**Hand-over after the hospital visit: disinfection spraying robot**

The hospital wants a robot that drives itself along mapped corridors, checks passing faces for fever and sprays disinfectant behind itself, so that cleaners stay out of the mist. We expect to sell 150 a year.

What they need:
- It carries 8 litres of dilute disinfectant and sprays at least 200 ml/min. Cleaners refill it without tools.
- Top speed is 1 m/s. It stops within 0.5 m on a wet floor.
- It crosses 10 mm door sills, 30 mm lift gaps and 1:12 ramps, and holds on a ramp without power.
- If it dies, one nurse can wheel it away, for at least 20 minutes.
- It runs on 24 V, draws 450 W at most, lasts 3.5 hours on a charge and recharges itself.
- It is at most 850 mm wide, and 650 mm at foot height, to pass between bed legs. It turns on the spot within a 1,100 mm circle.
- It stands about 1,300 mm tall, so that staff see over it. Nothing that moves goes above 1,550 mm.
- It weighs at most 85 kg with its liquid.
- With full tanks, a push of 15% of its weight at 1 m height, from any side, must not tip it.
- It can look at faces from 1.2 to 1.9 m high, 1 m away, up to 150° to either side without turning its base.
- It stops for people, at open stairs, and when anything touches its foot.
- It works in its own mist. The inside must stay dry.

Money: build cost under €9,000, and no more than €20,000 for all tooling.

The maker is a small sheet-metal and plastics shop. Two fitters build the robots one at a time.

The designer's answer:

## What 8 litres and a wet floor ask

I budget 59 kg dry. Brakes, battery rails and wheel linkage bring the estimate nearer 66 kg, so I size for 66 + 8 = 74 kg, or about 727 N. I take wet-floor friction as 0.3.

- Ramp: 727 / 12 = 61 N of thrust, or 2.4 N·m at each 160 mm wheel.
- Stop from 1 m/s in 0.6 s: 0.3 m, plus 0.1 m for 0.1 s of delay.
- Sill: a 63 mm caster needs 1.07 times its load to climb 10 mm.

## Choices that set the layout

| Question | Taken | Rejected, and why |
|---|---|---|
| Spraying | Two bought 4-litre pump sprayers, 6 W each | A blower fogger draws around 1 kW. A built-in tank needs its own mould and can leak onto the electronics |
| Stance | Drive axle in the middle, one caster at each end; the rear one has to become two | Four casters at 45° on the same 204 mm radius: rear support only 204 × 0.707 − 20 = 124 mm back, so it tips more easily |
| Drive wheels | Sprung | Rigid wheels hang free over a 10 mm dip between the casters |
| Wands | Slanting across the back | Straight back, the longer one sweeps about 1,140 mm |
| Camera height | Fixed neck, tilting head | A lifting mast: a face at 1.9 m, 1 m away, needs only 33° of tilt |
| Shells | Vacuum formed | Injection tools for 450 mm tall half shells exceed the tooling money |

## Keeping the drive wheels pressed down

Each wheel hangs on a 110 mm swing arm. A spring 60 mm from the pivot pushes with (77 − 60) × 21.2 = 360 N, which is 360 × 60 / 110 = 196 N at the wheel. With about 37 N of its own weight, each tyre bears 233 N. The casters keep 112 N in front and 149 N behind. Travel is ±10 mm, ended by rubber rings. A cross bar ties both arms into one frame, so the body cannot roll on its springs.

Grip is 466 × 0.3 = 140 N. The quick stop needs 74 × 1.67 / 466 = 0.27 of friction, so it holds.

The hub motors give 5 N·m rated and 10 N·m peak each: 125 N and 250 N of thrust. A torque arm and tie rod take the reaction, 10 / 0.05 = 200 N at peak. Rod and swing arm point to nearly one spot on the floor, so driving hardly changes the tyre's load. At three times static load the hollow 16 mm axle sees 700 × 27 / 387 = 49 MPa at the arm's face.

A 4 N·m spring-applied brake in each hub exceeds the 2.4 N·m of the ramp. A held button opens both brakes from a separate 10 Wh battery: 10 / 16 W = 0.6 h.

## Carrying the sprayers outside

A fabric sling wraps the body, which widens downward at 7°, so the sling wedges instead of sliding. Four anchors fix it. The sprayers stand in pouches and lift out once their lead is unplugged; they can also be filled in place. A friction pivot aims each wand from level to 45° up.

## Looking at faces

Camera and hood weigh about 0.85 kg, centred 100 mm ahead of the tilt axis: 0.85 × 9.81 × 0.1 = 0.83 N·m, against 1.5 N·m rated. A 30:1 worm holds that without power, and its wheel slips at 4 N·m if someone forces the camera. A belt turns the pan, 20 to 80 teeth, rated 1 N·m. About 0.03 kg·m² brought to 60°/s in 0.25 s takes 0.13 N·m. Two 30 × 42 × 7 bearings carry the head.

Pan covers ±170° and tilt −30° to +45°. Limited pan lets the head cables run through a 20 mm spindle bore with slack, without a slip ring.

## Seeing people, stairs and contact

A lidar looks out through a slot round the body. Six floor sensors look down through the base and three look ahead through the front window, the middle one about 540 mm beyond the bumper. A hollow rubber bumper closes sensing strips all round. All of them open a safety relay.

## Pieces at 150 a year

| Pieces | Material | Process and what it asks |
|---|---|---|
| Base plate | Steel S235, 5 mm | Laser cut, tapped; one flat plate locates the chassis |
| Brackets, bridges, straps | Steel S235, 2 to 4 mm | Laser cut and bent; holes kept off the bends |
| Swing and torque arms | Steel S355 | Sawn and milled |
| Decks and tray | Aluminium 5052, 3 and 5 mm | Laser cut; steel would add about 10 kg and use up the mass limit |
| Frame posts | Aluminium 6063 | Sawn profile, tapped ends |
| Pillars | Free-cutting steel | Turned, tapped ends |
| Body and torso shells | ABS, 3.5 mm | Vacuum formed in halves, with draft, then routed |
| Skirts, sensor band | ABS sheet | Cut flat, bent hot over a drum |
| Neck sleeve, yoke covers, ribs, ducts | ABS | Printed; no tool |
| Pan and tilt housings, pan spindle | Aluminium 6061 | Turned and milled; bearing seats |
| Bumper halves | EPDM | One mould serves both halves |
| Sling | Coated fabric | Cut and sewn |

Motors, casters, battery, sprayers, camera, display, computer and safety relay are bought. The two circuit boards are our own.

## Wiring through a wet machine

Cables rise from the base through two covers that cross the lidar slot. Rubber guards the cable ways. Foam tape closes the shell seams, and two filtered fans keep the inside above room pressure. Screws are stainless, apart from the set screws.

## Building and servicing

The fitters complete the chassis on its base plate, and load deck, tray, waist and head on the bench. These stack on pillars and posts. The body shells close before the head goes on, the torso shells after it, and the sling with its sprayers follows. The 10 kg battery slides out backward with the robot on its wheels, after the rear bumper half, rear skirt and end plate come off. The fan filters pull out through the lidar slot by hand.

## Check against the brief

| Target | Verdict |
|---|---|
| 8 litres, refill without tools | Met: two 4-litre tanks, with caps that unscrew by hand |
| 200 ml/min | 2 × 120 = 240 by the sprayers' rating; to be tested |
| 1 m/s, stop in 0.5 m | Met by calculation: 120 rpm, and 0.4 m on the level. Down a wet 1:12 ramp, grip leaves 140 − 61 = 79 N, and a stop from 1 m/s would take about 0.57 m. The map must mark the ramps, and the robot must slow to 0.8 m/s before it drives down one: 74 × 0.8² / (2 × 79) + 0.08 = 0.38 m |
| 30 mm gap | Met: the rear caster needs 81 N of 140 N |
| 10 mm sill | Missed from standstill on a wet floor: the drive wheels need friction of 0.55. A run-up near 0.4 m/s should do; to be tested. On such a floor it cannot back over a sill at 0.05 m/s. Will the hospital lay 1:12 wedges, 10 × 12 = 120 mm long, on both sides of such sills, and do the doors there still swing and close freely over them? Then 61 N is enough |
| Ramp, driving and holding | Met: 61 N, against 125 N of rated thrust and 140 N of grip; the brakes hold 4 against 2.4 N·m |
| Wheeling away, 20 min | Met: about 35 min |
| 24 V, 450 W | Met by estimate in steady driving: about 140 W of electronics and pumps, plus 61 W at the tyres on a ramp and losses. Short peaks on sills are to be tested |
| 3.5 h | 960 Wh allows 274 W on average; to be tested |
| Recharges itself | Contacts under the rear are to meet a dock, which has still to be designed; then to be tested |
| 850 wide, 650 at the foot | Met: about 750 and 574 |
| 1,100 circle | Met: about 910 as the wands are set |
| Height | Met: 1,300, and about 1,400 with the camera up |
| 85 kg | Met: about 74 |
| 15% push | **Missed**: with the rear caster swivelled inward, the nearest tipping edge is 124 mm from the centre of mass, so 727 × 0.124 / 1 m = 90 N, or 12.4%. Wheels and casters spread to a full 650 mm foot would only just reach 15%, with no room to spare between bed legs. Two rear casters set apart must replace the single one, on a foot widened within 650 mm. Their places have to be worked out so that every tipping edge stays 150 mm from the centre of mass, even with the body leaning on its springs, and both drive wheels stay pressed down on an uneven floor; the rear floor sensors must move too, so that they see a stair edge before either caster reaches it, and the cross bar and the charging contacts may have to change |
| Faces, 150° each side | Met: 170° of pan; faces at 1.9 and 1.2 m need 33° up and 3° down, of 45° and 30° |
| People, stairs, contact | To be tested. Behind, the bumper is the only guard at foot height. Its stroke is about 10 mm; with 0.1 s of delay, a stop from 0.1 m/s would take about 13 mm. Reversing must therefore be held to 0.05 m/s: 5 + 1 = 6 mm, within the 7 mm left once the strip closes. The wands reach 910 / 2 − 287 = 168 mm past the bumper and can touch someone first; a guard for that reach has to be worked out before release |
| Dry inside | To be tested |
| €9,000 and €20,000 | Not costed; bought sprayers, formed shells, printed covers and a single rubber mould serve it. Parts, hours and tools must be priced before release |

The model that follows still has the single rear caster, the narrow foot, the rear floor sensors in their old places, a reverse limit of 0.1 m/s, no lower speed for ramps and no guard for the wands' reach. I will not release it until all of these are changed and the hospital has agreed to the wedges.

design.py (build123d, millimetres) builds the pieces and their assembly, and ends with product, the parts list, where each made piece names the folder of its shop programs. Its other words: bodies: what moves as one, the first standing still; joins: how the copies of a body hold; joints: a tree, each at 0 in the pose drawn; stops: copies that meet at the end of a range; loops: pins that close a linkage; couples: gears, screws, belts and cables; rolls: how it runs on the floor; springs: their two ends; cables: drawn only; order: each copy with the way it comes from, and how far; show: about six seconds of the product at work; along: threaded on before the wire is fixed; carries: the load of its use; yearly: how many are made in a year; spec: the ratings, loads, sizes and flows of such a product; drives: what moves each axis; tools: tool points with their payload; unit: two parts of one bought reducer or screw. Part 1 of 6:

FILE: design.py
"""Hospital disinfection spraying robot. It drives toward +y; its back, with the stop button and the wands, faces -y."""

import math
from functools import cache

from build123d import *


# ---- Fasteners
PITCH = {3: 0.5, 4: 0.7, 5: 0.8, 6: 1, 8: 1.25}
CLEAR = {3: 3.4, 4: 4.5, 5: 5.5, 6: 6.6, 8: 9}
CAP_HEAD = {3: 5.5, 4: 7, 5: 8.5, 6: 10, 8: 13}  # ISO 4762
KEY = {3: 2.5, 4: 3, 5: 4, 6: 5, 8: 6}
INSERT_LENGTH = {3: 6, 4: 8}
CLINCH_HOLE = 5.4  # self-clinching nut M4
BOND = 0.2  # glue line
SEAT_GRIP, PIN_GRIP = 0.01, 0.02  # by which bearing seats and dowel holes are under size
SEAM, TAPE_T = 1, 1.5  # between shells; the foam tape in each seam is squeezed by a third
BOSS_D, BOSS_H, BOSS_PILOT, EAR_T = 10, 8, 2.3, 2  # bonded inside a cover; a unit's ears screw to them

# ---- Base plate, skirt and bumper
BASE_R, BASE_Z, BASE_T = 270, 50, 5
BASE_TOP = BASE_Z + BASE_T
SKIRT_T, SLOT_Z, FLOOR_T = 4, 190, 4
SKIRT_TOP = SLOT_Z - FLOOR_T
SKIRT_POST, SKIRT_POST_R, SKIRT_POST_TURNS = 20, 255.8, (5, 67.5, 112.5, 175, 185, 247.5, 292.5, 355)
BUMPER_R, BUMPER_Z, BUMPER_TOP, BUMPER_FLANGE_R, BUMPER_SCREW_R = 287, 46, 80, 254, 262
BUMPER_WALL, BUMPER_LIP_R, BUMPER_TURNS = 2.5, 273, range(10, 180, 32)  # hollow, and in two halves
BUMPER_SLEEVE, BUMPER_WASHER = (5.3, 8, 3.5), (5.3, 15, 1.2)  # the sleeve lets the washer squeeze the rubber by an eighth
# A sensing strip on a foam cushion lies 1.5 behind the bumper's wall; it closes after 2.5, and the cushion gives 7 more
CUSHION_T, RIBBON_T, RIBBON_Z, RIBBON_SWEEP, RIBBON_LEAD_TURNS = 10, 3, (56, 68), 179, (122, 302)
SENSOR_Z, BAND_HIGH, BAND_SWEEP, BAND_T = 146, 50, 164, 1.5
BAND_R = BASE_R + BOND / 2
SONAR_SIZE, SONAR_TURNS = (48, 29), (22, 59, 90, 121, 158)
INFRARED_SIZE, INFRARED_TURNS = (56, 42), (43, 137)
SENSOR_PLAY = 0.4
POWER_BUTTON_Z, DOCK_EYE_Z, DOCK_EYE_SIZE = 128, 98, (25, 6)
PANEL_HOLE = 22.5  # IEC 60947-5-1, 22 mm operators

# ---- Drive wheels and suspension
WHEEL_D, WHEEL_W, TRACK = 160, 45, 430
AXLE_Z, AXLE_D, AXLE_FLATS, AXLE_OUT, AXLE_COLLAR = WHEEL_D / 2, 16, 14, 80, 22
AXLE_PLAY = 0.04  # the shaft is 16 e7, and runs in bushes that close to 16 H7 when they are pressed in
DRUM_D, MAGNET_D, STATOR_D, STATOR_W = 128, 114, 104, 18
FLUX_RING_D, FLUX_RING_W = 122, 22  # mild steel, cast into the drum behind the NdFeB magnets
HUB_BEARING, HUB_BEARING_Z = (17, 35, 10), (-19.5, 9.5)  # 6003
BRAKE_D, BRAKE_DISC_T = 72, 2
ARM_X, ARM_W, ARM_H, ARM_LENGTH, ARM_EYE_R, ARM_NOSE, ARM_BLEND = 170, 36, 22, 110, 15.5, 53, 8
PIVOT_Z = AXLE_Z - ARM_EYE_R + ARM_H / 2
ARM_TOP = PIVOT_Z + ARM_H / 2
SWING = 5.2  # 10 at the wheel
CROSS_BAR, CROSS_BAR_Y, CROSS_BAR_HOLES = (2 * ARM_X + ARM_W, 25, 12), 40, 18  # it ties the arms into one frame, so that the body cannot roll on its springs
PIN_D, PIN_PLAY, PIN_LENGTH, CLIP_D, CLIP_T, CLIP_GROOVE = 10, 0.04, 52, 8, 1, 1.1  # DIN 6799 8
CLIP_X = 22.8  # the inner side of each groove
PIVOT_BUSH, AXLE_BUSH, BUSH_FLANGE_T, BUSH_GRIP, BUSH_PLAY = (PIN_D, 12, 10, 18), (AXLE_D, 18, 12, 24), 1, 0.04, 0.04  # bore, outside, length, flange
FORK_T, FORK_W, FORK_H, FORK_LENGTH, FORK_HOLES = 3, 38.8, 31, 50, (22, 32)
# Each motor's axle is free in its swing arm. A torque arm and a tie rod hold it; rod and swing arm point to one spot on the floor, so that driving and braking leave the tyre's load as it is
ROD_END, ROD_BALL, ROD_D, ROD_HOLE = (20, 6.75), (6, 12.7, 9), 10, 6.2  # ISO 12240-4, series K, M6: the eye; the ball's bore, diameter and width
ROD_X = ARM_X - FORK_W / 2 - FORK_T - ROD_BALL[2] / 2
TORQUE_BAR, TORQUE_REACH, TORQUE_FORK, AXLE_SLOT, AXLE_CAP_GAP = (15, 25), (-21, 60), (ROD_BALL[2] + 0.1, 22), AXLE_D + 0.1, 0.5  # the cap bears on the flat, not on the arm
TORQUE_Y = AXLE_FLATS / 2 - AXLE_CAP_GAP - TORQUE_BAR[1] / 2
ROD_PINS = ((TORQUE_Y, 130), (ARM_LENGTH, 122))  # y and z: on the torque arm, and on the pivot bracket
FORK_TALL = ROD_PINS[1][1] + ROD_END[0] / 2 - BASE_TOP
AXLE_CAP, AXLE_CAP_HOLES = (TORQUE_BAR[0], 42, 10), (0, 28)
ARM_WELL, ARM_WELL_AT = (70, 56), (168.5, -3)
SPRING_ARM, SPRING_D, SPRING_WIRE, SPRING_COILS, SPRING_FITTED, SPRING_FREE, SPRING_SEAT = 60, 30, 4, 7, 60, 77, 2
SPRING_Z = ARM_TOP - SPRING_SEAT
SPRING_STEM_D, SPRING_GUIDE_D, SPRING_HEAD, SPRING_FLATS, SPRING_THREAD = 12, 20, (32, 8), (27, 5), (6, 22)  # its screw bites before the spring bears, and draws it down
BUFFER_T, BUMP_Z = 3, 90.8
CASTER_PLATE, CASTER_RACE = (60, 60, 2.5), (38, 6)
CASTER_Y, CASTER_D, CASTER_W, CASTER_TRAIL, CASTER_H, CASTER_HOLES, CASTER_WELL = 204, 63, 30, 20, 80, (48, 48), 96
CASTER_AXLE = 58
BRIDGE_T, BRIDGE_W, BRIDGE_SPAN, BRIDGE_FOOT, BRIDGE_HOLES = 4, 62, 102, 29, (140, 40)
GUARD_T, GUARD_W, GUARD_SPAN, GUARD_FOOT, GUARD_KNEE, GUARD_H, GUARD_HOLES = 1.5, 42, 174, 20, 70, 122, 198

# ---- Battery, charging and lidar
BATTERY, BATTERY_Y, BATTERY_PLAY, PLUG_BAY, PLUG_BAY_X = (210, 300, 96), -24, 1, (80, 30, 42), -30
RAIL, RAIL_X, RAIL_HOLES, END_PLATE = (12, 30), 95, 240, (210, 68, 3)  # the battery slides out backward, over the rear caster
END_PLATE_ARCH = ((166, 8), (114, 30))  # widths and heights that clear the caster bridge
BATTERY_Z = BASE_TOP + RAIL[1]
STRAP_T, STRAP_W, STRAP_FOOT, STRAP_Y, STRAP_HOLES, PAD_T, PAD_SQUEEZE = 2, 25, 27, (-90, 70), 246, 6, 2
RAIL_LENGTH = BATTERY[1] + 2 * (PAD_T - PAD_SQUEEZE)
BREAKER, BREAKER_AT, BREAKER_D = (20, 42, 40), (-180, -150), 12  # its toggle is reached under the bumper
DIODE_AT, FUSE_AT, FUSE_HOLES = (175, -140), (-125, -175), 52  # the diode stands on the base plate, the power board's fuse on the upper deck
FLOOR_SENSOR, FLOOR_SENSOR_HOLES, FLOOR_EYE_D, FLOOR_SENSORS_AT = (20, 12, 12), 30, 8, ((54, -243, 0), (210, 128, 90), (54, 243, 0))  # place and turn: ahead of each wheel, and behind the rear caster
CONTACT_AT, CONTACT, CONTACT_HOLES, INSULATOR, INSULATOR_HOLES = (125, -178), (20, 40, 3), 26, (28, 64, 12), 52
CONTACT_WAY = 10
LIDAR_Y, LIDAR_Z, LIDAR_D, LIDAR_BODY, LIDAR_TOP, LIDAR_HOLES = 195, 150, 44, (50, 50, 35), 220, (40, 40)
LIDAR_T, LIDAR_SPAN, LIDAR_FOOT, LIDAR_FOOT_HOLES = 2, 180, 24, (208, 26)

# ---- Frame
PILLAR_D, PILLAR_LENGTH, PILLAR_THREAD, PILLAR_HOLE = 16, 172, (8, 20), 8.4  # ISO 273, fine
FLAT_DEEP, FLAT_W, FLAT_Z = 1, 10, 35  # for a spanner
PILLARS = [(x, y) for x in (-125, 125) for y in (-125, 15)]
TRAY_PILLARS = [(-185, 75), (185, 75), (-165, -100), (165, -100)]
COVER_SIZE, COVER_AT, COVER_T = (78, 174), (146, -55), 3
RISER_AT, RISER_D = (148, -48), 52  # cable ways through the pillar covers
DECK_R, DECK_T = 261, 5
DECK_Z = BASE_TOP + PILLAR_LENGTH
DECK_TOP = DECK_Z + DECK_T
FOOT_T, FOOT_W, FAN_HOLE, DUCT_D, DUCT_WALL = 3, 12, 54, 50, 1.5
FAN_GUARD_T, FILTER_T, FILTER_TAB = 1, 3, (10, 20)  # each filter clings under the deck, and is drawn out by its tab through the lidar slot
RESISTOR, RESISTOR_AT, RESISTOR_HOLES = (27, 14, 14), (-50, -130), (18.3, 19.8)
TRAY_R, TRAY_T, REAR_WAY, REAR_WAY_Y, FRONT_WAY, FRONT_WAY_Y = 248, 3, (150, 60), -165, (120, 30), 56
WAY_ROUND = 12
TRAY_Z = DECK_TOP + PILLAR_LENGTH
TRAY_TOP = TRAY_Z + TRAY_T
WAIST_Z, WAIST_T, WAIST_WAY, WAIST_WAY_Y = 668, 5, (110, 60), -15
WAIST_TOP = WAIST_Z + WAIST_T
MEMBRANE_T, MEMBRANE_RIM, MEMBRANE_SLIT, EDGING = 3, 8, (18, 1), 1.5
WAIST_LANES = {"pan motor": (-36, -15, 4), "tilt motor": (-18, -15, 4), "camera": (18, -15, 5), "pan encoder": (36, -15, 3), "tilt encoder": (-4, -30, 3), "display": (0, 2, 5), "release": (-27, 2, 4)}  # place and cable diameter
NECK_LANES, NECK_LANE_R, CABLE_GRIP_LENGTH = ("tilt motor", "tilt encoder", "camera"), 4.5, 10
NECK_PLATE_Z, NECK_PLATE_T = 952, 4
NECK_PLATE_TOP = NECK_PLATE_Z + NECK_PLATE_T
POST, POST_BORE, POST_THREAD = 20, 4.2, 15  # 20 x 20 profile, slot 6
POST_SLOT = [(3.1, 10), (3.1, 8.2), (5.5, 8.2), (5.5, 6.6), (2.8, 3.9)]
LOWER_POSTS = [(x, y) for x in (-95, 95) for y in (-100, 60)]
UPPER_POSTS = [(-74, 35), (74, 35), (-45, -65), (45, -65)]
BULKHEAD_Y, BULKHEAD_T, BULKHEAD_SIZE, BULKHEAD_Z, BULKHEAD_SCREW_Z = 25, 3, (296, 172), 796, (750, 840)
DIFFUSER_R, DIFFUSER_T, DIFFUSER_SWEEP, DIFFUSER_SCREW_R, DIFFUSER_TURNS = (226, 256), 6, 164, 233, (16, 53, 90, 127, 164)
LED_R, LED_GROOVE = 247, (12, 3)

# Bought electrics: size, pattern of the holes for M4, and where they stand
DECK_UNITS = {"Servo driver": ((150, 96, 32), (162, 70), [(0, 140)]), "Drive contactor": ((56, 60, 56), (68, 44), [(-50, -185)]),
              "Safety relay": ((68, 100, 90), (80, 80), [(54, -165)]), "Converter": ((110, 70, 32), (122, 50), [(0, -25)]),
              "Amplifier": ((70, 46, 22), (82, 30), [(0, 50)]), "Fan": ((60, 60, 25), (50, 50), [(-217, -25), (217, -25)]),
              "Speaker": ((66, 66, 32), (52, 78), [(-125, 125), (125, 125)])}
TRAY_UNITS = {"Computer": ((150, 120, 50), (75, 75), [(0, 145)]), "Network switch": ((60, 90, 26), (44, 70), [(165, -15)]),  # computer: VESA 75
              "Release battery": ((70, 50, 30), (56, 36), [(-132, -147)])}
# The maker's boards: size and place
BOARDS = {"Controller board": ((150, 110), (0, -20)), "Power board": ((80, 110), (-165, -15))}
SOCKETS = {"Controller board": {"supply": (-52, -44), "safety": (-33, -44), "sensors": (-14, -44), "dock": (14, -44), "triggers": (48, -44), "pan motor": (-48, 46), "tilt motor": (-22, 46),
                                "pan encoder": (22, 46), "tilt encoder": (48, 46), "USB": (74, 14), "stops": (-8, -8)},
           "Power board": {"supply": (-14, -44), "button": (14, -44), "converter": (28, -16), "safety": (28, 0), "controller": (28, 16), "driver": (28, 31),
                           "battery": (12, 48), "release": (-12, 48)}}
BOARD_T, BOARD_EDGE, STANDOFF_LENGTH, STANDOFF_D = 1.6, 5, 12, 4.2
BOARD_Z = TRAY_Z + STANDOFF_LENGTH
ANTENNAS = [(-30, -120), (30, -120)]

# ---- Shells. Rows: height, half width, reach to the front, reach to the back, fullness of the front (2 is an ellipse)
WALL, DRAFT, SPOT_FACE = 3.5, 0.055, 0.25
BODY_Z, BODY_TOP, TORSO_Z = 222, 672, 686
WAIST_CONE, BROW_CONE = (388, 263, 7), (568, 237.5, 22)  # a height, the radius there, and the lean


def cone_r(cone, z, out=0.0):
    """Radius at height z of the surface that stands out from a cone."""
    lean = math.radians(cone[2])
    return cone[1] - (z - cone[0]) * math.tan(lean) + out / math.cos(lean)


BODY_ROWS = (*((z, r, r, r, 2) for z, r in [(206, 266), (222, 266), (330, 266), *((z, cone_r(WAIST_CONE, z)) for z in (388, 410, 470, 525, 542)), *((z, cone_r(BROW_CONE, z)) for z in (568, 580, 625, 642))]),
             (672, 195, 183, 192, 2.4), (690, 187, 165, 182, 2.8))
TORSO_ROWS = ((668, 193, 181, 190, 2.3), (686, 191, 175, 187, 2.6), (731, 185, 161, 178, 4), (800, 173, 141, 163, 5.5), (867, 159, 122, 147, 6.5), (934, 144, 103, 130, 7), (985, 131, 88, 113, 7),
              (1003, 119, 81, 101, 5.5), (1016, 99, 73, 85, 4), (1022, 74, 60, 66, 2.8), (1024, 46, 42, 43, 2), (1026, 15, 15, 15, 2))
BODY_BOSSES, TORSO_BOSSES = ((343, 271, 32), (578, 241, 23)), ((813, 179, 33),)  # height, reach and radius of the round bosses on the sides
BOSS_DEPTH, BOSS_FLARE, BOSS_ROUND, CAP_T, CAP_D, CAP_DISH = 45, 35, 6, 2, (54, 36), 34
TRIM_ROW, TRIM_W, TRIM_T, TRIM_TURNS = (0, 193, 180, 190, 2.5), 16, 12, (35, 145, 215, 325)
WAIST_ROW = (0, 190, 178, 187, 2.3)
NECK_HOLE = 92
WINDOW_Z, WINDOW_W, WINDOW_H, WINDOW_T, WINDOW_GAP, WINDOW_OPENING = 604, 272, 72, 2, 0.3, (240, 52)
SCREEN_AT, SCREEN_LEAN = (0, 125.5, 860), 16
SURROUND_W, SURROUND_H, SURROUND_T, SURROUND_CROWNS, SURROUND_ROUNDS = 202, 318, 3, (12, 22), (10, 34)
PAD_RIM, PAD_DEPTH, PAD_FLARE = 8, 45, 20
DISPLAY, DISPLAY_BODY, DISPLAY_BACK, DISPLAY_OPENING, VESA = (150, 258), (172, 274), 20, (158, 258), (75, 75)
DISPLAY_LEDGE, DISPLAY_LEDGE_Z = 3, BOND / 2 - SEAM  # round the glass, for a seal
STAND_T, STAND_W, STAND_FOOT_Y, STAND_HEAD_Y, STAND_HOLES = 2.5, 96, 125, 45, 76
DEPTH_CAMERA, DEPTH_CAMERA_AT, DEPTH_CAMERA_HOLES = (90, 25, 25), (0, 184, 590), 45
SHELF_T, SHELF_W, SHELF_Y, SHELF_HOLES = 2, 60, (60, 126, 198), (36, 72)
LOOKOUT_T, LOOKOUT_W, LOOKOUT_KNEE, LOOKOUT_LEG, LOOKOUT_HOLE, LOOKOUT_DIP = 3, 40, (182, 618), 26, 17, 45  # its sensor sees the floor 540 ahead of the bumper
# Two more see it 170 outside each drive wheel and 730 ahead of it; on a wet floor the robot stops in 400
SIDE_LOOKOUT_TURN, SIDE_LOOKOUT_FOOT, SIDE_LOOKOUT_HOLES = 28, (110, 132), (20, 116)
RELEASE_AT, RELEASE_TURN, RELEASE_LEAN, RELEASE_CURVE, RELEASE_D, RELEASE_DEPTH = (-149.5, 25, 905), 175.7, 12.7, 170, 16, 25  # the brake release on the left flank
STOP_Z, STOP_COLLAR_D, STOP_BUTTON_D, STOP_TRAVEL = 617, 58, 36, 4
SERVICE_Z, SERVICE_SIZE, SERVICE_OPENING = 251, (62, 22), (52, 14)
SERVICE_NOSE = tuple(v - 1 for v in SERVICE_OPENING)
TRIGGER_TURN, TRIGGER_Z, TRIGGER_D, TRIGGER_PLUG = 265.5, 478, 16, (28, 30)
MICROPHONE_Z, MICROPHONE_X = 946, 4
VENT_R, VENT_LEAN = 122.65, 16  # a membrane behind the two holes
BRACKET_T, BRACKET_W, BRACKET_TOP, BRACKET_FOOT_R, BRACKET_SCREW_Z = 4, 20, 544, (220, 238), (432, 532)
LUG_W, LUG_H, LUG_Y, LUG_REACH, LUG_HOLES = 140, 14, 132, 60, (110, 284)
RIB_X, RIB_T, RIB_PAD, RIB_LAND, SCREW_WAY = 140, 14, 20, 10, (13, 10)
FRONT_RIB_Z, REAR_RIB_Z = (725, 845), (750, 871)  # the upper ones at the back are the two screws that show

# ---- Neck and head
NECK_D, NECK_T, NECK_Z, NECK_RING = 110, 3, 1024.5, (124, 5)
HOUSING_TOP, HOUSING_D, HOUSING_BORE, HOUSING_SPIGOT, HOUSING_PILOT, HOUSING_SCREW_R = 1105.5, 72, 39, 56, (47, 3), 29.5
HOUSING_Z = NECK_PLATE_TOP - HOUSING_PILOT[1]
PAN_BEARING = (30, 42, 7)  # 6806
NECK_WEB, NECK_SCREW_R, NECK_SCREW_TURNS = 4, 32.5, (30, 150, 270)
STOP_R, STOP_PIN_D, STOP_PIN_LENGTH, STOP_PIN_DEPTH = 24.5, 3, 12, 10  # the pins meet at 173 degrees
SPINDLE_Z, SPINDLE_BORE, SPINDLE_SHOULDER, SPINDLE_FLANGE, SPINDLE_SCREW_R, SPINDLE_PLAY = 914, 20, 33, (64, 10), 21, 0.02
BELT_PITCH, BELT_W, BELT_T, BELT_Z, PAN_TEETH, PAN_MOTOR_Y = 2, 6, 1.1, 937, (20, 80), -62  # GT2, 230 long
BELT_SLACKEN, BELT_TIGHTEN = 4.5, 1.5  # the motor's travel in its slots; the belt passes the flanges at 3.6
PAN_SET_Z, PAN_FLAT, ENCODER_RING, READ_HEAD_AT, READ_HEAD_HOLES = 931, 1, (58, 4), (42, 0), 14
ENCODER_Z, ENCODER_HUB = 922, (40, 7)
PAN_MOTOR, TILT_MOTOR, MOTOR_PILOT, MOTOR_SHAFT = (42, 38, 31), (35, 33, 26), (22, 2), (5, 22)  # NEMA 17 and NEMA 14: side, length, hole pitch
YOKE_SIZE, YOKE_ROUND, YOKE_Z, YOKE_TOP, YOKE_T = (136, 118), 28, 1102, 1194, 3
YOKE_SEAM_Z, YOKE_DIP, YOKE_DIP_W, YOKE_HOLES, YOKE_WAY = 1159, 10, ((82, 112), (40, 60)), (102, 84), (26, -30)
YOKE_PLATE_Z, YOKE_PLATE_T = 1118, 4
YOKE_PLATE_TOP = YOKE_PLATE_Z + YOKE_PLATE_T
SPACER_D, SPACER_THREAD, SPACERS = 10, (4, 11), [(x, y) for x in (-40, 40) for y in (-34, 8)]
TILT_BASE_Z, TILT_BASE_T, TILT_BASE_W, TILT_BASE_Y = 1215, 16, 96, (-44, 26)
TILT_ROOF, TILT_SPIGOT = 3, (26, 2)  # the motor's flange is screwed up to this roof, whose spigot centres it under the worm
TILT_MOTOR_Z = TILT_BASE_Z + TILT_BASE_T - TILT_ROOF
MOTOR_POCKET, MOTOR_POCKET_Y, MOTOR_POCKET_R = (TILT_MOTOR[0] + 2, TILT_MOTOR[0] + 22), 10, 5.5  # open to the front
TILT_AT, TILT_RANGE, PAN_RANGE = (0, 30, 1258), (-30, 45), (-170, 170)
TILT_POST_W, TILT_POST_R, TILT_POST_BACK, TILT_POST_HOLES = 36, 28, 68, [(x, y) for x in (-10, 10) for y in (-31, -20)]
TILT_POST_DROP = TILT_AT[2] - TILT_BASE_Z - TILT_BASE_T
WORM_D, WORM_WHEEL_D, WORM_RATIO, GEAR_ROOM = 16, 30, 30, (34, 22)  # module 1, drawn at the pitch diameters without teeth
WORM_CENTRES = (WORM_D + WORM_WHEEL_D) / 2
WORM_TOP, WORM_FOOT, WORM_LEDGE, WORM_FLOAT, WHEEL_SET_X, WHEEL_END_PLAY = 16, -21, (16, 3), 1, 6.5, 0.2
TILT_BEARING, WORM_BEARING = (8, 16, 5), (6, 19, 6)  # 688; the 626 takes the worm's thrust both ways
TILT_SEAL, TILT_SEATS = (8, 14, 4), (-8, 11)  # DIN 3760, one outside each bearing; the bearings' inner faces
WORM_CAP, WORM_CAP_SCREW_R, WORM_CAP_TURNS, WORM_CAP_PLAY, WORM_WASHER = (34, 2), 13.5, (60, 180, 300), 0.05, (3.2, 9, 0.8)
WORM_END = WORM_TOP + WORM_BEARING[2] - 0.2
TILT_CAP, TILT_CAP_SCREW_R, TILT_CAP_TURNS, TILT_ENCODER = (50, 3), 21, (0, 100, -100), (30, 10)
CHEEK_X, CHEEK_T, CHEEK_H, CHEEK_REACH, CHEEK_HOLES = 36, 12, 32, (-10, 32), 21
TILT_SHAFT_PLAY, TILT_FLAT = 0.01, 0.8
CAMERA_ROWS = ((32, 92, 72, 3, 2.6), (100, 95, 82, -4, 2.8), (168, 98, 90, -12, 3))  # along from the tilt axis, width, height, middle, fullness
LENS_D, LENS_X, LENS_Z, LAMP_D, LAMP_X, LAMP_Z = 36, 21, -6, 9, 7, -44
HOOD_SCREW_AT = (70, 42.5)

# ---- Sling and sprayers
CLOTH_T, SLING_GAP, SLING_Z, SLING_NOTCH, SLING_OPEN = 1.5, 0.3, (380, 546), (94, 188, 20), 0.4
SLING_OUT = SLING_GAP + CLOTH_T
BINDING_W, BINDING_T, BINDING_SWEEPS = 8, 0.6, (189, 183, 28, 2, 25.5)  # in front, below and above; the rear hems; the closure; the rear top edges
WEBBING_W, WEBBING_Z, WEBBING_SWEEP, WEBBING_TURN = 40, (406, 518), 22, 15
HEM_TOP = WEBBING_Z[0] - WEBBING_W / 2
BUCKLE, TAIL_LENGTH, TAIL_TURN = (62, 48, 10), 170, 290
SPRAYER_TURN, POUCH_Z, POUCH_H, POUCH_WRAP, POUCH_GAP = 33, 385, 164, 100, 6
SEAM_LAP, FOLD_R, POUCH_EASE, TAB_NOTCH, TABS = 12, 2, 3.5, 3, (6, 7)  # every seam laps by 12; the bottom's is notched into tabs, so many to a corner and along the band
TANK, TANK_T, FILLER_X, FILLER_D, FILLER_CAP, FILLER_TOP = (240, 120, 213), 2, 84, 44, (58, 27), 303
FILLER_VENT = 1  # lets air into the tank as the pump empties it
HOOD_ROWS = ((206, 250, 126), (238, 254, 128), (260, 238, 110), (275, 196, 70))  # the sprayer's head: height, length, width
HOOD_PANEL_X, HOOD_PANEL_W, JACK_Z, TANK_RIBS = -130, 46, 246, (-54, -18, 18, 54)
SWITCH_X, SWITCH_Z, SWITCH_GUARD, ROCKER, THUMB_RECESS = -30, 230, (14, 20), (11, 7), (14, 36)
HANDLE_LEGS = (((-75, -82, (74, 78)), (-25, -84, (52, 50)), (8, -80, (46, 36)), (15, -78, (34, 24))),  # height from the grip, place along it, and size
               ((-62, 28, (66, 62)), (-35, 18, (44, 44)), (-8, 1, (42, 34)), (5, -10, (32, 28))))
GRIP_D, GRIP_Z, CLAMP_X = 25, 328, -40
CLAMP_W, CLAMP_R, CLAMP_EARS, CLAMP_EAR_T, CLAMP_HOLES, CLAMP_GAP, CLAMP_PIVOT, CLAMP_LUG = 20, 20, 60, 6, 50, 1, 30, 7
LINER_T, LINER_SQUEEZE, LINER_SWEEP = 1.5, 0.2, 345
WAND_TAIL, WAND_GRIP, LANCE_D, LANCE_LENGTH, LANCE_OUT, AIM_RANGE = 88, 100, 20, 215, (205, 125), (0, 45)  # the left lance is drawn further out
WAND_INLET = WAND_TAIL + 2  # the hose leaves a short collar, so that it can bend clear of the filler cap when the wand points up
LANCE_TIP, NOZZLE_BEND, NOZZLE_TURNS = 95, 45, (-90, 180)
NOZZLE_D = 0.6  # with its swirl it passes 120 ml/min at 3 bar

# Middle lines of the bent sheet pieces, in X and Z
def hat(span, foot, rise, t):
    return [(-span / 2 - foot, t / 2), (-span / 2, t / 2), (-span / 2, rise + t / 2), (span / 2, rise + t / 2), (span / 2, t / 2), (span / 2 + foot, t / 2)]


def stand_y(z):
    lean = math.radians(SCREEN_LEAN)
    return SCREEN_AT[1] - (z - SCREEN_AT[2]) * math.tan(lean) - (DISPLAY_BACK + STAND_T / 2) / math.cos(lean)


def band_depth(x, up=0):
    """How far the sling band falls back from a pouch's middle, x to the side and that far up."""
    lean = math.radians(WAIST_CONE[2])
    radius, oval = (cone_r(WAIST_CONE, POUCH_Z) - up * math.sin(lean)) / math.cos(lean) + SLING_OUT, 1 - math.tan(lean) ** 2
    return (radius - math.sqrt(radius ** 2 - oval * x ** 2)) / oval


def pouch_path(out):
    """A line that far outside a pouch's inner face: lap on the band, side, front, side and lap."""
    wrap = math.radians(POUCH_WRAP)
    corner = (POUCH_X + (POUCH_R + out) * math.tan(wrap / 2), POUCH_GAP + TANK[1] / 2 + POUCH_R + out)
    side = ((corner[0] - LAP_X) * math.sin(LAP_SLOPE) + (corner[1] + band_depth(LAP_X)) * math.cos(LAP_SLOPE) - out) / math.sin(wrap - LAP_SLOPE)
    fold = (corner[0] + side * math.cos(wrap), corner[1] - side * math.sin(wrap))
    lap = SEAM_LAP + (FOLD_R + CLOTH_T - out) * math.tan((wrap - LAP_SLOPE) / 2)
    half = [corner, fold, (fold[0] + lap * math.cos(LAP_SLOPE), fold[1] - lap * math.sin(LAP_SLOPE))]
    return [*((-x, z) for x, z in half[::-1]), *half]


BRIDGE_PATH = hat(BRIDGE_SPAN, BRIDGE_FOOT, CASTER_H - BASE_TOP, BRIDGE_T)
STRAP_PATH = hat(BATTERY[0] + 2 * BATTERY_PLAY + STRAP_T, STRAP_FOOT, RAIL[1] + BATTERY[2] + BATTERY_PLAY, STRAP_T)
LIDAR_PATH = hat(LIDAR_SPAN, LIDAR_FOOT, LIDAR_Z - BASE_TOP - LIDAR_T, LIDAR_T)
GUARD_HALF = [(GUARD_SPAN / 2 + GUARD_KNEE - GUARD_H, GUARD_H), (GUARD_SPAN / 2, GUARD_KNEE), (GUARD_SPAN / 2, GUARD_T / 2), (GUARD_SPAN / 2 + GUARD_FOOT, GUARD_T / 2)]
GUARD_PATH = [*((-x, z) for x, z in GUARD_HALF[::-1]), *GUARD_HALF]
FORK_PATH = [(x * (FORK_W + FORK_T) / 2, z) for x, z in ((-1, FORK_H), (-1, FORK_T / 2), (1, FORK_T / 2), (1, FORK_TALL))]
BRACKET_IN = -WALL - 0.25 - BRACKET_T / 2
BRACKET_PATH = [(BRACKET_FOOT_R[0] - 8, TRAY_TOP + BRACKET_T / 2), *((cone_r(WAIST_CONE, z, BRACKET_IN), z) for z in (TRAY_TOP + BRACKET_T / 2, BRACKET_TOP))]
STAND_PATH = [(STAND_FOOT_Y - 12, WAIST_TOP + STAND_T / 2), *((stand_y(z), z) for z in (WAIST_TOP + STAND_T / 2, NECK_PLATE_Z - STAND_T / 2)), (STAND_HEAD_Y - 9, NECK_PLATE_Z - STAND_T / 2)]
SHELF_PATH = [(SHELF_Y[0], WAIST_Z - SHELF_T / 2), (SHELF_Y[1], WAIST_Z - SHELF_T / 2), (SHELF_Y[1], DEPTH_CAMERA_AT[2] - SHELF_T / 2), (SHELF_Y[2], DEPTH_CAMERA_AT[2] - SHELF_T / 2)]
LOOKOUT_Y = SHELF_Y[1] + (SHELF_T + LOOKOUT_T) / 2
LOOKOUT_PATH = [(LOOKOUT_Y, LOOKOUT_KNEE[1] + LOOKOUT_LEG), (LOOKOUT_Y, LOOKOUT_KNEE[1]), LOOKOUT_KNEE,
                (LOOKOUT_KNEE[0] + LOOKOUT_LEG * math.sin(math.radians(LOOKOUT_DIP)), LOOKOUT_KNEE[1] + LOOKOUT_LEG * math.cos(math.radians(LOOKOUT_DIP)))]
SIDE_LOOKOUT_PATH = [*((r, WAIST_Z - LOOKOUT_T / 2) for r in SIDE_LOOKOUT_FOOT), (SIDE_LOOKOUT_FOOT[1], LOOKOUT_KNEE[1]), *LOOKOUT_PATH[2:]]
POUCH_X, POUCH_R, LAP_X = (TANK[0] - TANK[1]) / 2, TANK[1] / 2 + POUCH_EASE, 116  # the wall's laps touch the band at LAP_X
LAP_SLOPE = math.atan(band_depth(LAP_X + 0.5, POUCH_H / 2) - band_depth(LAP_X - 0.5, POUCH_H / 2))
POUCH_LEAN = math.degrees(math.atan2(band_depth(LAP_X, POUCH_H) - band_depth(LAP_X), POUCH_H))  # beyond the band's own, so that the laps lie on it all the way up
POUCH_PATH, POUCH_BENDS = pouch_path(CLOTH_T / 2), (FOLD_R, POUCH_R, POUCH_R, FOLD_R)

UP, DOWN, LEFT, RIGHT, FRONT, BACK = (0, 0, 1), (0, 0, -1), (-1, 0, 0), (1, 0, 0), (0, 1, 0), (0, -1, 0)
SIDES = (-1, 1)
CUT = Mode.SUBTRACT
FROM_FOOT, FROM_TOP = (Align.CENTER, Align.CENTER, Align.MIN), (Align.CENTER, Align.CENTER, Align.MAX)


# ================================================================ places and features

def on(point, way=UP):
    """A place whose Z points along way."""
    return Plane(origin=point, z_dir=way).location


def each(spots, z, way=UP):
    return [on((x, y, z), way) for x, y in spots]


def grid(size, centre=(0, 0)):
    """The corners of a rectangle; two points if one side is 0."""
    return sorted({(centre[0] + i * size[0] / 2, centre[1] + j * size[1] / 2) for i in SIDES for j in SIDES})


def polar(radius, turns):
    return [(radius * math.cos(math.radians(t)), radius * math.sin(math.radians(t))) for t in turns]


def mirrored(spot):
    return [(side * spot[0], spot[1]) for side in SIDES]


def facing(turn, radius, z, lean=0):
    """A place on a round wall: Z out of it, Y up along it."""
    return Rot(0, 0, turn - 90) * Pos(0, radius, z) * Rot(lean, 0, 0) * Plane(origin=(0, 0, 0), x_dir=LEFT, z_dir=FRONT).location


def on_cone(cone, turn, z, out=0.0):
    return facing(turn, cone_r(cone, z), z, cone[2]) * Pos(0, 0, out)


def rod(d, z0, z1, spots=((0, 0),), mode=Mode.ADD):
    with Locations(*[(x, y, z0) for x, y in spots]):
        Cylinder(d / 2, z1 - z0, align=FROM_FOOT, mode=mode)


def slab(size, z0, z1, spots=((0, 0),), corner=0.0, mode=Mode.ADD):
    with BuildSketch(Plane.XY.offset(z0)) as plan:
        with Locations(*spots):
            RectangleRounded(*size[:2], corner) if corner else Rectangle(*size[:2])
    extrude(plan.sketch, z1 - z0, dir=UP, mode=mode)


def drill(places, d, depth, mode=CUT):
    with Locations(*places):
        Cylinder(d / 2, depth, align=FROM_TOP, mode=mode)


def tap(places, d, depth):
    """A blind thread, over its tapping hole."""
    drill(places, d, depth)
    drill(places, round(d - PITCH[d] + 0.001, 1), depth + 3 * PITCH[d])


def sink(places, d, depth):
    """A clearance hole with the countersink of ISO 10642."""
    drill(places, CLEAR[d], depth)
    lead_in(places, CLEAR[d], (2.25 * d - CLEAR[d]) / 2)


def lead_in(places, d, size=0.5):
    with Locations(*places):
        Cone(d / 2, d / 2 + size, size, align=FROM_TOP, mode=CUT)


def turned(points, rounds=(), sweep=360, first=0, mode=Mode.ADD):
    """Revolves a profile of (radius, z) about Z; rounds: (corner, radius)."""
    plane = Plane(origin=(0, 0, 0), x_dir=(*polar(1, [first])[0], 0), z_dir=(*polar(1, [first - 90])[0], 0))
    with BuildSketch(plane) as profile:
        Polygon(*points, align=None)
        for k, radius in rounds:
            fillet(profile.vertices().sort_by_distance((*points[k], 0))[0], radius)
    revolve(profile.sketch, Axis.Z, sweep, mode=mode)


def ring(radii, z0, z1, sweep=360, middle=90, mode=Mode.ADD):
    turned([(radii[0], z0), (radii[1], z0), (radii[1], z1), (radii[0], z1)], sweep=sweep, first=middle - sweep / 2, mode=mode)


def through_wall(places, size, corner, z0, z1, mode=CUT):
    """An oblong along the Z of each place."""
    with BuildSketch() as shape:
        SlotOverall(*size) if 2 * corner >= size[1] else RectangleRounded(*size, corner)
    for place in places:
        extrude(place * Pos(0, 0, z0) * shape.sketch, z1 - z0, dir=Plane(place).z_dir, mode=mode)


def bent(path, thick, radius, width, y=None):
    """Sheet along a middle line in X and Z, with its inside bend radius, or one for each bend."""
    radii = radius if isinstance(radius, tuple) else [radius] * len(path)
    line = [Vector(*p) for p in path]
    ways = [(b - a).normalized() for a, b in zip(line, line[1:])]
    pairs = list(zip([ways[0], *ways], [*ways, ways[-1]]))
    mitres = [Vector(-(u + v).Y, (u + v).X) / (1 + u.dot(v)) * thick / 2 for u, v in pairs]
    with BuildSketch(Plane.XZ.offset(-(-width / 2 if y is None else y))) as section:
        Polygon(*[p - m for p, m in zip(line, mitres)], *[p + m for p, m in zip(line, mitres)][::-1], align=None)
        for p, m, (u, v), r in zip(line[1:-1], mitres[1:], pairs[1:], radii):
            inward = m * math.copysign(1, u.cross(v).Z)
            fillet(section.vertices().sort_by_distance(p + inward)[0], r)
            fillet(section.vertices().sort_by_distance(p - inward)[0], r + thick)
    extrude(section.sketch, width, dir=FRONT)


# ================================================================ the skin

def row_at(rows, t):
    """The row at the share t of the way up, on curves that never overshoot the given rows."""
    steps = [math.hypot(b[0] - a[0], b[1] - a[1]) for a, b in zip(rows, rows[1:])]
    rates = [[(v - u) / h for u, v in zip(a, b)] for a, b, h in zip(rows, rows[1:], steps)]
    slopes = [rates[0], *([2 * p * q / (p + q) if p * q > 0 else 0 for p, q in zip(a, b)] for a, b in zip(rates, rates[1:])), rates[-1]]
    s, k = t * sum(steps), 0
    while k < len(steps) - 1 and s > steps[k]:
        s, k = s - steps[k], k + 1
    t, h = s / steps[k], steps[k]
    return [(1 + 2 * t) * (1 - t) ** 2 * a + t * (1 - t) ** 2 * h * p + t * t * (3 - 2 * t) * b + t * t * (t - 1) * h * q for a, b, p, q in zip(rows[k], rows[k + 1], slopes[k], slopes[k + 1])]


def rim(row, turn):
    z, half, front, back, full = row
    c, s = math.cos(turn), math.sin(turn)
    return Vector(half * c, front * math.sqrt(1 - abs(c) ** full) if s > 0 else back * s, z)


def shrunk(row, by):
    return (row[0], *(v - by for v in row[1:4]), row[4])


def outline(row):
    return Face(Wire([Edge.make_spline([rim(row, math.tau * k / 48) for k in range(48)], periodic=True)]))


@cache
def skin(rows, side, inset, levels=36, spokes=24):
    """The front (1) or back (-1) half of a shell's shape, inset from its outside. It runs on past the seam with draft."""
    sections, past = [], 10 - inset
    for k in range(levels + 1):
        below, row, above = (row_at(rows, k / levels + e) for e in (-0.001, 0, 0.001))
        points = []
        for j in range(spokes + 1):
            turn = side * math.pi * j / spokes
            out = (rim(row, turn + 0.001) - rim(row, turn - 0.001)).cross(rim(above, turn) - rim(below, turn)).normalized()
            if j in (0, spokes):
                out = Vector(out.X, 0, out.Z).normalized()
            if k in (0, levels):
                out = Vector(UP) if out.Z > 0.9 else Vector(out.X, out.Y, 0) / (1 - out.Z ** 2)
            points.append(rim(row, turn) - out * inset)
        start, end = Vector(-DRAFT, side, 0), Vector(-DRAFT, -side, 0)
        corners = [points[-1], points[-1] + end * past, points[0] - start * past, points[0]]
        pace = (points[1] - points[0]).length
        sections.append(Wire([Edge.make_spline(points, [start * pace, end * pace], parameters=list(range(spokes + 1)), scale=False), *(Edge.make_line(a, b) for a, b in zip(corners, corners[1:]))]))
    return Solid.make_loft(sections)


def boss(reach, radius, inset):
    """A round side boss along Z, its face crowned for draft."""
    flare = math.radians(BOSS_FLARE)
    edge = radius - inset * math.tan(math.pi / 4 - flare / 2)
    with BuildPart() as part:
        turned([(0, reach - BOSS_DEPTH), (edge + (BOSS_DEPTH - inset) * math.tan(flare), reach - BOSS_DEPTH), (edge, reach - inset), (0, reach - inset + edge * DRAFT)], [(2, BOSS_ROUND - inset)])
    return part.part


SCREEN = Pos(SCREEN_AT) * Rot(SCREEN_LEAN, 0, 0) * facing(90, 0, 0)


def surround_outline(more=0.0):
    w, h = SURROUND_W / 2, SURROUND_H / 2
    low, high = -h + SURROUND_CROWNS[0], h - SURROUND_CROWNS[1]
    with BuildSketch() as shape:
        with BuildLine():
            ThreePointArc((-w, low), (0, -h), (w, low))
            Line((w, low), (w, high))
            ThreePointArc((w, high), (0, h), (-w, high))
            Line((-w, high), (-w, low))
        make_face()
        fillet(shape.vertices().group_by(Axis.Y)[0], SURROUND_ROUNDS[0])
        fillet(shape.vertices().group_by(Axis.Y)[-1], SURROUND_ROUNDS[1])
        if more:
            offset(amount=more)
    return shape.sketch


def screen_pad(inset):
    """The flat seat of the screen surround, flaring back into the torso."""
    flare = math.radians(PAD_FLARE)
    edge = PAD_RIM - inset * math.tan(math.pi / 4 - flare / 2)
    with BuildPart() as part:
        extrude(Pos(0, 0, -inset) * surround_outline(edge), PAD_DEPTH - inset, dir=DOWN, taper=-PAD_FLARE)
        fillet(part.edges().group_by(Axis.Z)[-1], PAD_RIM - inset)
    return SCREEN * part.part


@cache
def shell_shape(rows, side, inset):
    """A half shell's solid shape: the skin with its bosses."""
    with BuildPart() as part:
        add(skin(rows, side, inset))
        for z, reach, radius in BODY_BOSSES if rows is BODY_ROWS else TORSO_BOSSES:
            for way in (LEFT, RIGHT):
                add(Plane(origin=(0, 0, z), x_dir=(0, -side, 0), z_dir=way).location * boss(reach, radius, inset))
        if rows is TORSO_ROWS and side > 0:
            add(screen_pad(inset))
    return part.part


@cache
def formed_shell(rows, side):
    """A half shell as it leaves the former, trimmed at its seams."""
    z0, z1 = (BODY_Z, BODY_TOP) if rows is BODY_ROWS else (TORSO_Z, NECK_Z + 20)
    with BuildPart() as part:
        add(shell_shape(rows, side, 0))
        add(shell_shape(rows, side, WALL), mode=CUT)
        slab((600, 300), z0, z1, [(0, side * (150 + SEAM / 2))], mode=Mode.INTERSECT)
    return part.part


def cone_patch(cone, out, thick, z0, z1, sweep):
    """Sheet that lies on a cone, about +Y, between two heights of that cone."""
    lean = math.radians(cone[2])
    turned([(cone_r(cone, z) + o * math.cos(lean), z + o * math.sin(lean)) for z, o in ((z0, out), (z0, out + thick), (z1, out + thick), (z1, out))], sweep=sweep, first=90 - sweep / 2)


def shell_screws(turns, out=0.0):
    return [on_cone(WAIST_CONE, turn, z, out) for turn in turns for z in BRACKET_SCREW_Z]


FRONT_TURNS, REAR_TURNS = (SPRAYER_TURN, 180 - SPRAYER_TURN), (180 + SPRAYER_TURN, -SPRAYER_TURN)
STOP_PLACE, TRIGGER_PLACE = on_cone(BROW_CONE, 270, STOP_Z), on_cone(WAIST_CONE, TRIGGER_TURN, TRIGGER_Z)
RELEASE_PLACE = Pos(RELEASE_AT) * facing(RELEASE_TURN, 0, 0, RELEASE_LEAN)


@cache
def make_body_front_shell():
    with BuildPart() as part:
        add(formed_shell(BODY_ROWS, 1))
        through_wall([facing(90, 0, WINDOW_Z)], WINDOW_OPENING, WINDOW_OPENING[1], 100, 300)
        drill(shell_screws(FRONT_TURNS, 2), CLEAR[4], 8)  # under the sling
        drill(shell_screws(FRONT_TURNS, 1), 10, 1 + SPOT_FACE)
        lead_in(shell_screws(FRONT_TURNS, -SPOT_FACE), CLEAR[4], 2.25)
    return part.part


@cache
def make_body_rear_shell():
    with BuildPart() as part:
        add(formed_shell(BODY_ROWS, -1))
        through_wall([facing(270, 0, SERVICE_Z)], SERVICE_OPENING, SERVICE_OPENING[1], 200, 300)
        drill([STOP_PLACE * Pos(0, 0, 2)], PANEL_HOLE, 3 * WALL)
        drill([TRIGGER_PLACE * Pos(0, 0, 2)], TRIGGER_D + 0.5, 3 * WALL)
        drill(shell_screws(REAR_TURNS, 2), CLEAR[5], 3 * WALL)  # under the sling
    return part.part


@cache
def make_torso_front_shell():
    with BuildPart() as part:
        add(formed_shell(TORSO_ROWS, 1))
        through_wall([facing(90, 0, SCREEN_AT[2])], DISPLAY_OPENING, 6, 50, 200)
        drill([RELEASE_PLACE * Pos(0, 0, 2)], RELEASE_D + 0.5, 3 * WALL)
        rod(NECK_HOLE, NECK_Z - 15, NECK_Z + 15, mode=CUT)
    return part.part


@cache
def make_torso_rear_shell():
    with BuildPart() as part:
        add(formed_shell(TORSO_ROWS, -1))
        rod(NECK_HOLE, NECK_Z - 15, NECK_Z + 15, mode=CUT)
        through_wall([Plane(origin=(side * RIB_X, 0, REAR_RIB_Z[1]), x_dir=UP, z_dir=BACK).location for side in SIDES], SCREW_WAY, SCREW_WAY[1], 20, 150)
        drill([on((side * MICROPHONE_X, -150, MICROPHONE_Z), BACK) for side in SIDES], 3, 50)  # no microphone is fitted behind them
    return part.part


def body_lug(side):
    """A ledge bonded inside a body shell; it is screwed up to the waist deck"""
    with BuildPart() as part:
        slab((LUG_W, LUG_REACH), WAIST_Z - LUG_H, WAIST_Z, [(0, side * (LUG_Y + LUG_REACH / 2))], corner=5)
        add(skin(BODY_ROWS, side, WALL + BOND), mode=Mode.INTERSECT)
        land = section(part.part, Plane.XY.offset(WAIST_Z - LUG_H + 1.5), mode=Mode.PRIVATE)
        extrude(land, LUG_H, dir=UP, both=True, mode=Mode.INTERSECT)
        drill(each(grid((LUG_HOLES[0], 0), (0, side * LUG_HOLES[1] / 2)), WAIST_Z), 5, LUG_H - 3)
    return part.part


@cache
def make_front_lug():
    return body_lug(1)


@cache
def make_rear_lug():
    return body_lug(-1)


def torso_rib(side, hand):
    """A rib bonded inside a torso shell; its two pads bear on the bulkhead"""
    heights, seat, reach = (FRONT_RIB_Z, BULKHEAD_Y, 125) if side > 0 else (REAR_RIB_Z, BULKHEAD_Y - BULKHEAD_T, 100)
    z0, z1, x = heights[0] - RIB_PAD / 2, heights[1] + RIB_PAD / 2, hand * RIB_X
    with BuildPart() as part:
        slab((RIB_T, reach - 30), z0, z1, [(x, side * (reach + 30) / 2)])
        add(skin(TORSO_ROWS, side, WALL + BOND), mode=Mode.INTERSECT)
        slab((RIB_T, abs(side * 35 - seat)), z0, z1, [(x, (side * 35 + seat) / 2)])
        with BuildSketch(Plane.YZ.offset(x - RIB_T)):
            with Locations((seat, (z0 + z1) / 2)):
                RectangleRounded(100 if side > 0 else 150, z1 - z0 - 2 * RIB_PAD, 12)
        extrude(amount=2 * RIB_T, mode=CUT)
        if side > 0:
            drill([on((x, seat, z), BACK) for z in heights], 5, 12)
        else:
            drill([on((x, seat, heights[1]), FRONT)], CLEAR[4], 20)
            drill([on((x, seat - RIB_LAND, heights[1]), FRONT)], 9.6, 150)
            drill([on((x, seat, heights[0]), FRONT)], 4, 10)
    return part.part


@cache
def make_left_front_rib():
    return torso_rib(1, -1)


@cache
def make_right_front_rib():
    return torso_rib(1, 1)


@cache
def make_left_rear_rib():
    return torso_rib(-1, -1)


@cache
def make_right_rear_rib():
    return torso_rib(-1, 1)


TRIM_SCREWS = [tuple(rim(shrunk(TRIM_ROW, TRIM_W / 2 + 1), math.radians(t)))[:2] for t in TRIM_TURNS]

@cache
def make_trim_ring():
    with BuildPart() as part:
        extrude(outline(TRIM_ROW), TRIM_T, dir=UP)
        extrude(outline(shrunk(TRIM_ROW, TRIM_W)), TRIM_T, dir=UP, mode=CUT)
        sink(each(TRIM_SCREWS, TRIM_T), 4, TRIM_T)
    return part.part


def seam_tape(rows):
    """Foam tape on the right edge of a front shell"""
    with BuildPart() as part:
        add(Pos(0, -(TAPE_T + SEAM) / 2 - 0.01, 0) * formed_shell(rows, 1))
        slab((300, TAPE_T), BODY_Z - 10, NECK_Z + 10, [(NECK_HOLE / 2 + 150, 0)], mode=Mode.INTERSECT)
    return part.part


@cache
def make_body_seam_tape():
    return seam_tape(BODY_ROWS)


@cache
def make_torso_seam_tape():
    return seam_tape(TORSO_ROWS)


@cache
def waist_tape(outside, inside):
    """Foam tape between the trim ring and the shells"""
    with BuildPart() as part:
        extrude(outline((0, *outside[1:])), TAPE_T, dir=UP)
        extrude(outline((0, *inside[1:])), TAPE_T, dir=UP, mode=CUT)
    return part.part


@cache
def make_vent_membrane():
    with BuildPart() as part:
        rod(16, 0, 0.3)
    return part.part


@cache
def make_display_tape():
    """Round the glass, squeezed by the surround"""
    with BuildPart() as part:
        slab([v + 2 * DISPLAY_LEDGE for v in DISPLAY], 0, TAPE_T, corner=5)
        slab(DISPLAY, 0, TAPE_T, corner=2, mode=CUT)
    return part.part


def side_cap(d):
    """A dished disc that closes the seam on a boss."""
    with BuildPart() as part:
        turned([(0, 0), (CAP_DISH / 2, -CAP_DISH / 2 * DRAFT), (d / 2, -CAP_DISH / 2 * DRAFT), (d / 2, CAP_T - 1), (d / 2 - 1, CAP_T), (0, CAP_T)])
    return part.part


@cache
def make_large_side_cap():
    return side_cap(CAP_D[0])


@cache
def make_small_side_cap():
    return side_cap(CAP_D[1])


@cache
def make_screen_surround():
    with BuildPart() as part:
        extrude(surround_outline(), SURROUND_T, dir=UP)
        slab((DISPLAY[0] + 1, DISPLAY[1] + 1), 0, SURROUND_T, corner=2, mode=CUT)
        rod(5, 0, SURROUND_T, [(0, DISPLAY[1] / 2 + 16)], mode=CUT)  # no camera is fitted behind this eye
    return part.part


@cache
def make_sensor_window():
    with BuildPart() as sheet:
        cone_patch(BROW_CONE, WINDOW_GAP, WINDOW_T, WINDOW_Z - WINDOW_H, WINDOW_Z + WINDOW_H, 120)
    with BuildPart() as oblong:
        through_wall([facing(90, 0, WINDOW_Z)], (WINDOW_W, WINDOW_H), WINDOW_H, 100, 300, mode=Mode.ADD)
    with BuildPart() as part:
        inner = sheet.faces().filter_by(GeomType.CONE).sort_by(SortBy.AREA)[-2]
        thicken(inner.intersect(oblong.part).faces()[0], -WINDOW_T)
    return part.part


# ================================================================ skirt and bumper

SKIRT_POSTS = polar(SKIRT_POST_R, SKIRT_POST_TURNS)
SONARS, INFRAREDS = ([facing(turn, BASE_R, SENSOR_Z) for turn in turns] for turns in (SONAR_TURNS, INFRARED_TURNS))
POWER_BUTTON, DOCK_EYE = facing(270, BASE_R, POWER_BUTTON_Z), facing(270, BASE_R, DOCK_EYE_Z)
RIBBON_LEADS = [facing(turn, BASE_R, sum(RIBBON_Z) / 2) for turn in RIBBON_LEAD_TURNS]
SKIRT_SWEEP = 179.8
BUMPER_SCREWS = polar(BUMPER_SCREW_R, [half + turn for half in (0, 180) for turn in BUMPER_TURNS])


def loose(size):
    return tuple(v + 2 * SENSOR_PLAY for v in size)


def sensor_openings():
    through_wall(SONARS, loose(SONAR_SIZE), SONAR_SIZE[1], -15, 10)
    through_wall(INFRAREDS, loose(INFRARED_SIZE), 3, -15, 10)


@cache
def make_front_skirt():
    with BuildPart() as part:
        ring((BASE_R - SKIRT_T, BASE_R), BASE_TOP, SKIRT_TOP, SKIRT_SWEEP)
        drill([RIBBON_LEADS[0] * Pos(0, 0, 2)], 5, 3 * SKIRT_T)
        sensor_openings()
    return part.part


@cache
def make_rear_skirt():
    with BuildPart() as part:
        ring((BASE_R - SKIRT_T, BASE_R), BASE_TOP, SKIRT_TOP, SKIRT_SWEEP, 270)
        drill([POWER_BUTTON * Pos(0, 0, 2)], PANEL_HOLE, 3 * SKIRT_T)
        drill([RIBBON_LEADS[1] * Pos(0, 0, 2)], 5, 3 * SKIRT_T)
        through_wall([DOCK_EYE], loose(DOCK_EYE_SIZE), DOCK_EYE_SIZE[1], -15, 10)
    return part.part


@cache
def make_sensor_band():
    with BuildPart() as part:
        ring((BAND_R, BAND_R + BAND_T), SENSOR_Z - BAND_HIGH / 2, SENSOR_Z + BAND_HIGH / 2, BAND_SWEEP)
        ends = [e for e in part.edges().filter_by(GeomType.LINE) if abs(e.length - BAND_T) < 0.01]
        fillet(ends, BAND_HIGH / 2 - 5)
        sensor_openings()
    return part.part


@cache
def make_skirt_post():
    """Bonded inside a skirt, with an insert at each end"""
    with BuildPart() as part:
        slab((SKIRT_POST, SKIRT_POST), 0, SKIRT_TOP - BASE_TOP)
        drill([on((0, 0, 0), DOWN), on((0, 0, SKIRT_TOP - BASE_TOP))], 5, 13)
    return part.part


@cache
def make_screw_boss():
    with BuildPart() as part:
        rod(BOSS_D, 0, BOSS_H)
        rod(BOSS_PILOT, 0, BOSS_H, mode=CUT)
    return part.part


@cache
def make_slot_floor():
    with BuildPart() as part:
        rod(2 * BASE_R, 0, FLOOR_T)
        rod(PILLAR_D + 1, 0, FLOOR_T, PILLARS, CUT)
        rod(RISER_D, 0, FLOOR_T, mirrored(RISER_AT), CUT)
        rod(LIDAR_D + 2, 0, FLOOR_T, [(0, LIDAR_Y)], CUT)
        sink(each(SKIRT_POSTS, FLOOR_T), 4, FLOOR_T)
    return part.part


@cache
def make_pillar_cover():
    """Its two sleeves slip over the pillars; its foot is bonded all round, and keeps run-off from the cable way."""
    high, x = DECK_Z - SLOT_Z - 0.6, PILLARS[-1][0] - COVER_AT[0]
    sleeves = [(x, y - COVER_AT[1]) for _, y in PILLARS[2:]]
    with BuildPart() as part:
        slab(COVER_SIZE, 0, high, corner=10)
        slab([v - 2 * COVER_T for v in COVER_SIZE], 0, high, corner=10 - COVER_T, mode=CUT)
        slab((14, COVER_T), 0, high, [(x - 10, y) for _, y in sleeves])
        rod(PILLAR_D + 6, 0, high, sleeves)
        rod(PILLAR_D + 0.6, 0, high, sleeves, CUT)
    return part.part


BUMPER_STEP = (BUMPER_LIP_R + 6, BUMPER_TOP - 6)
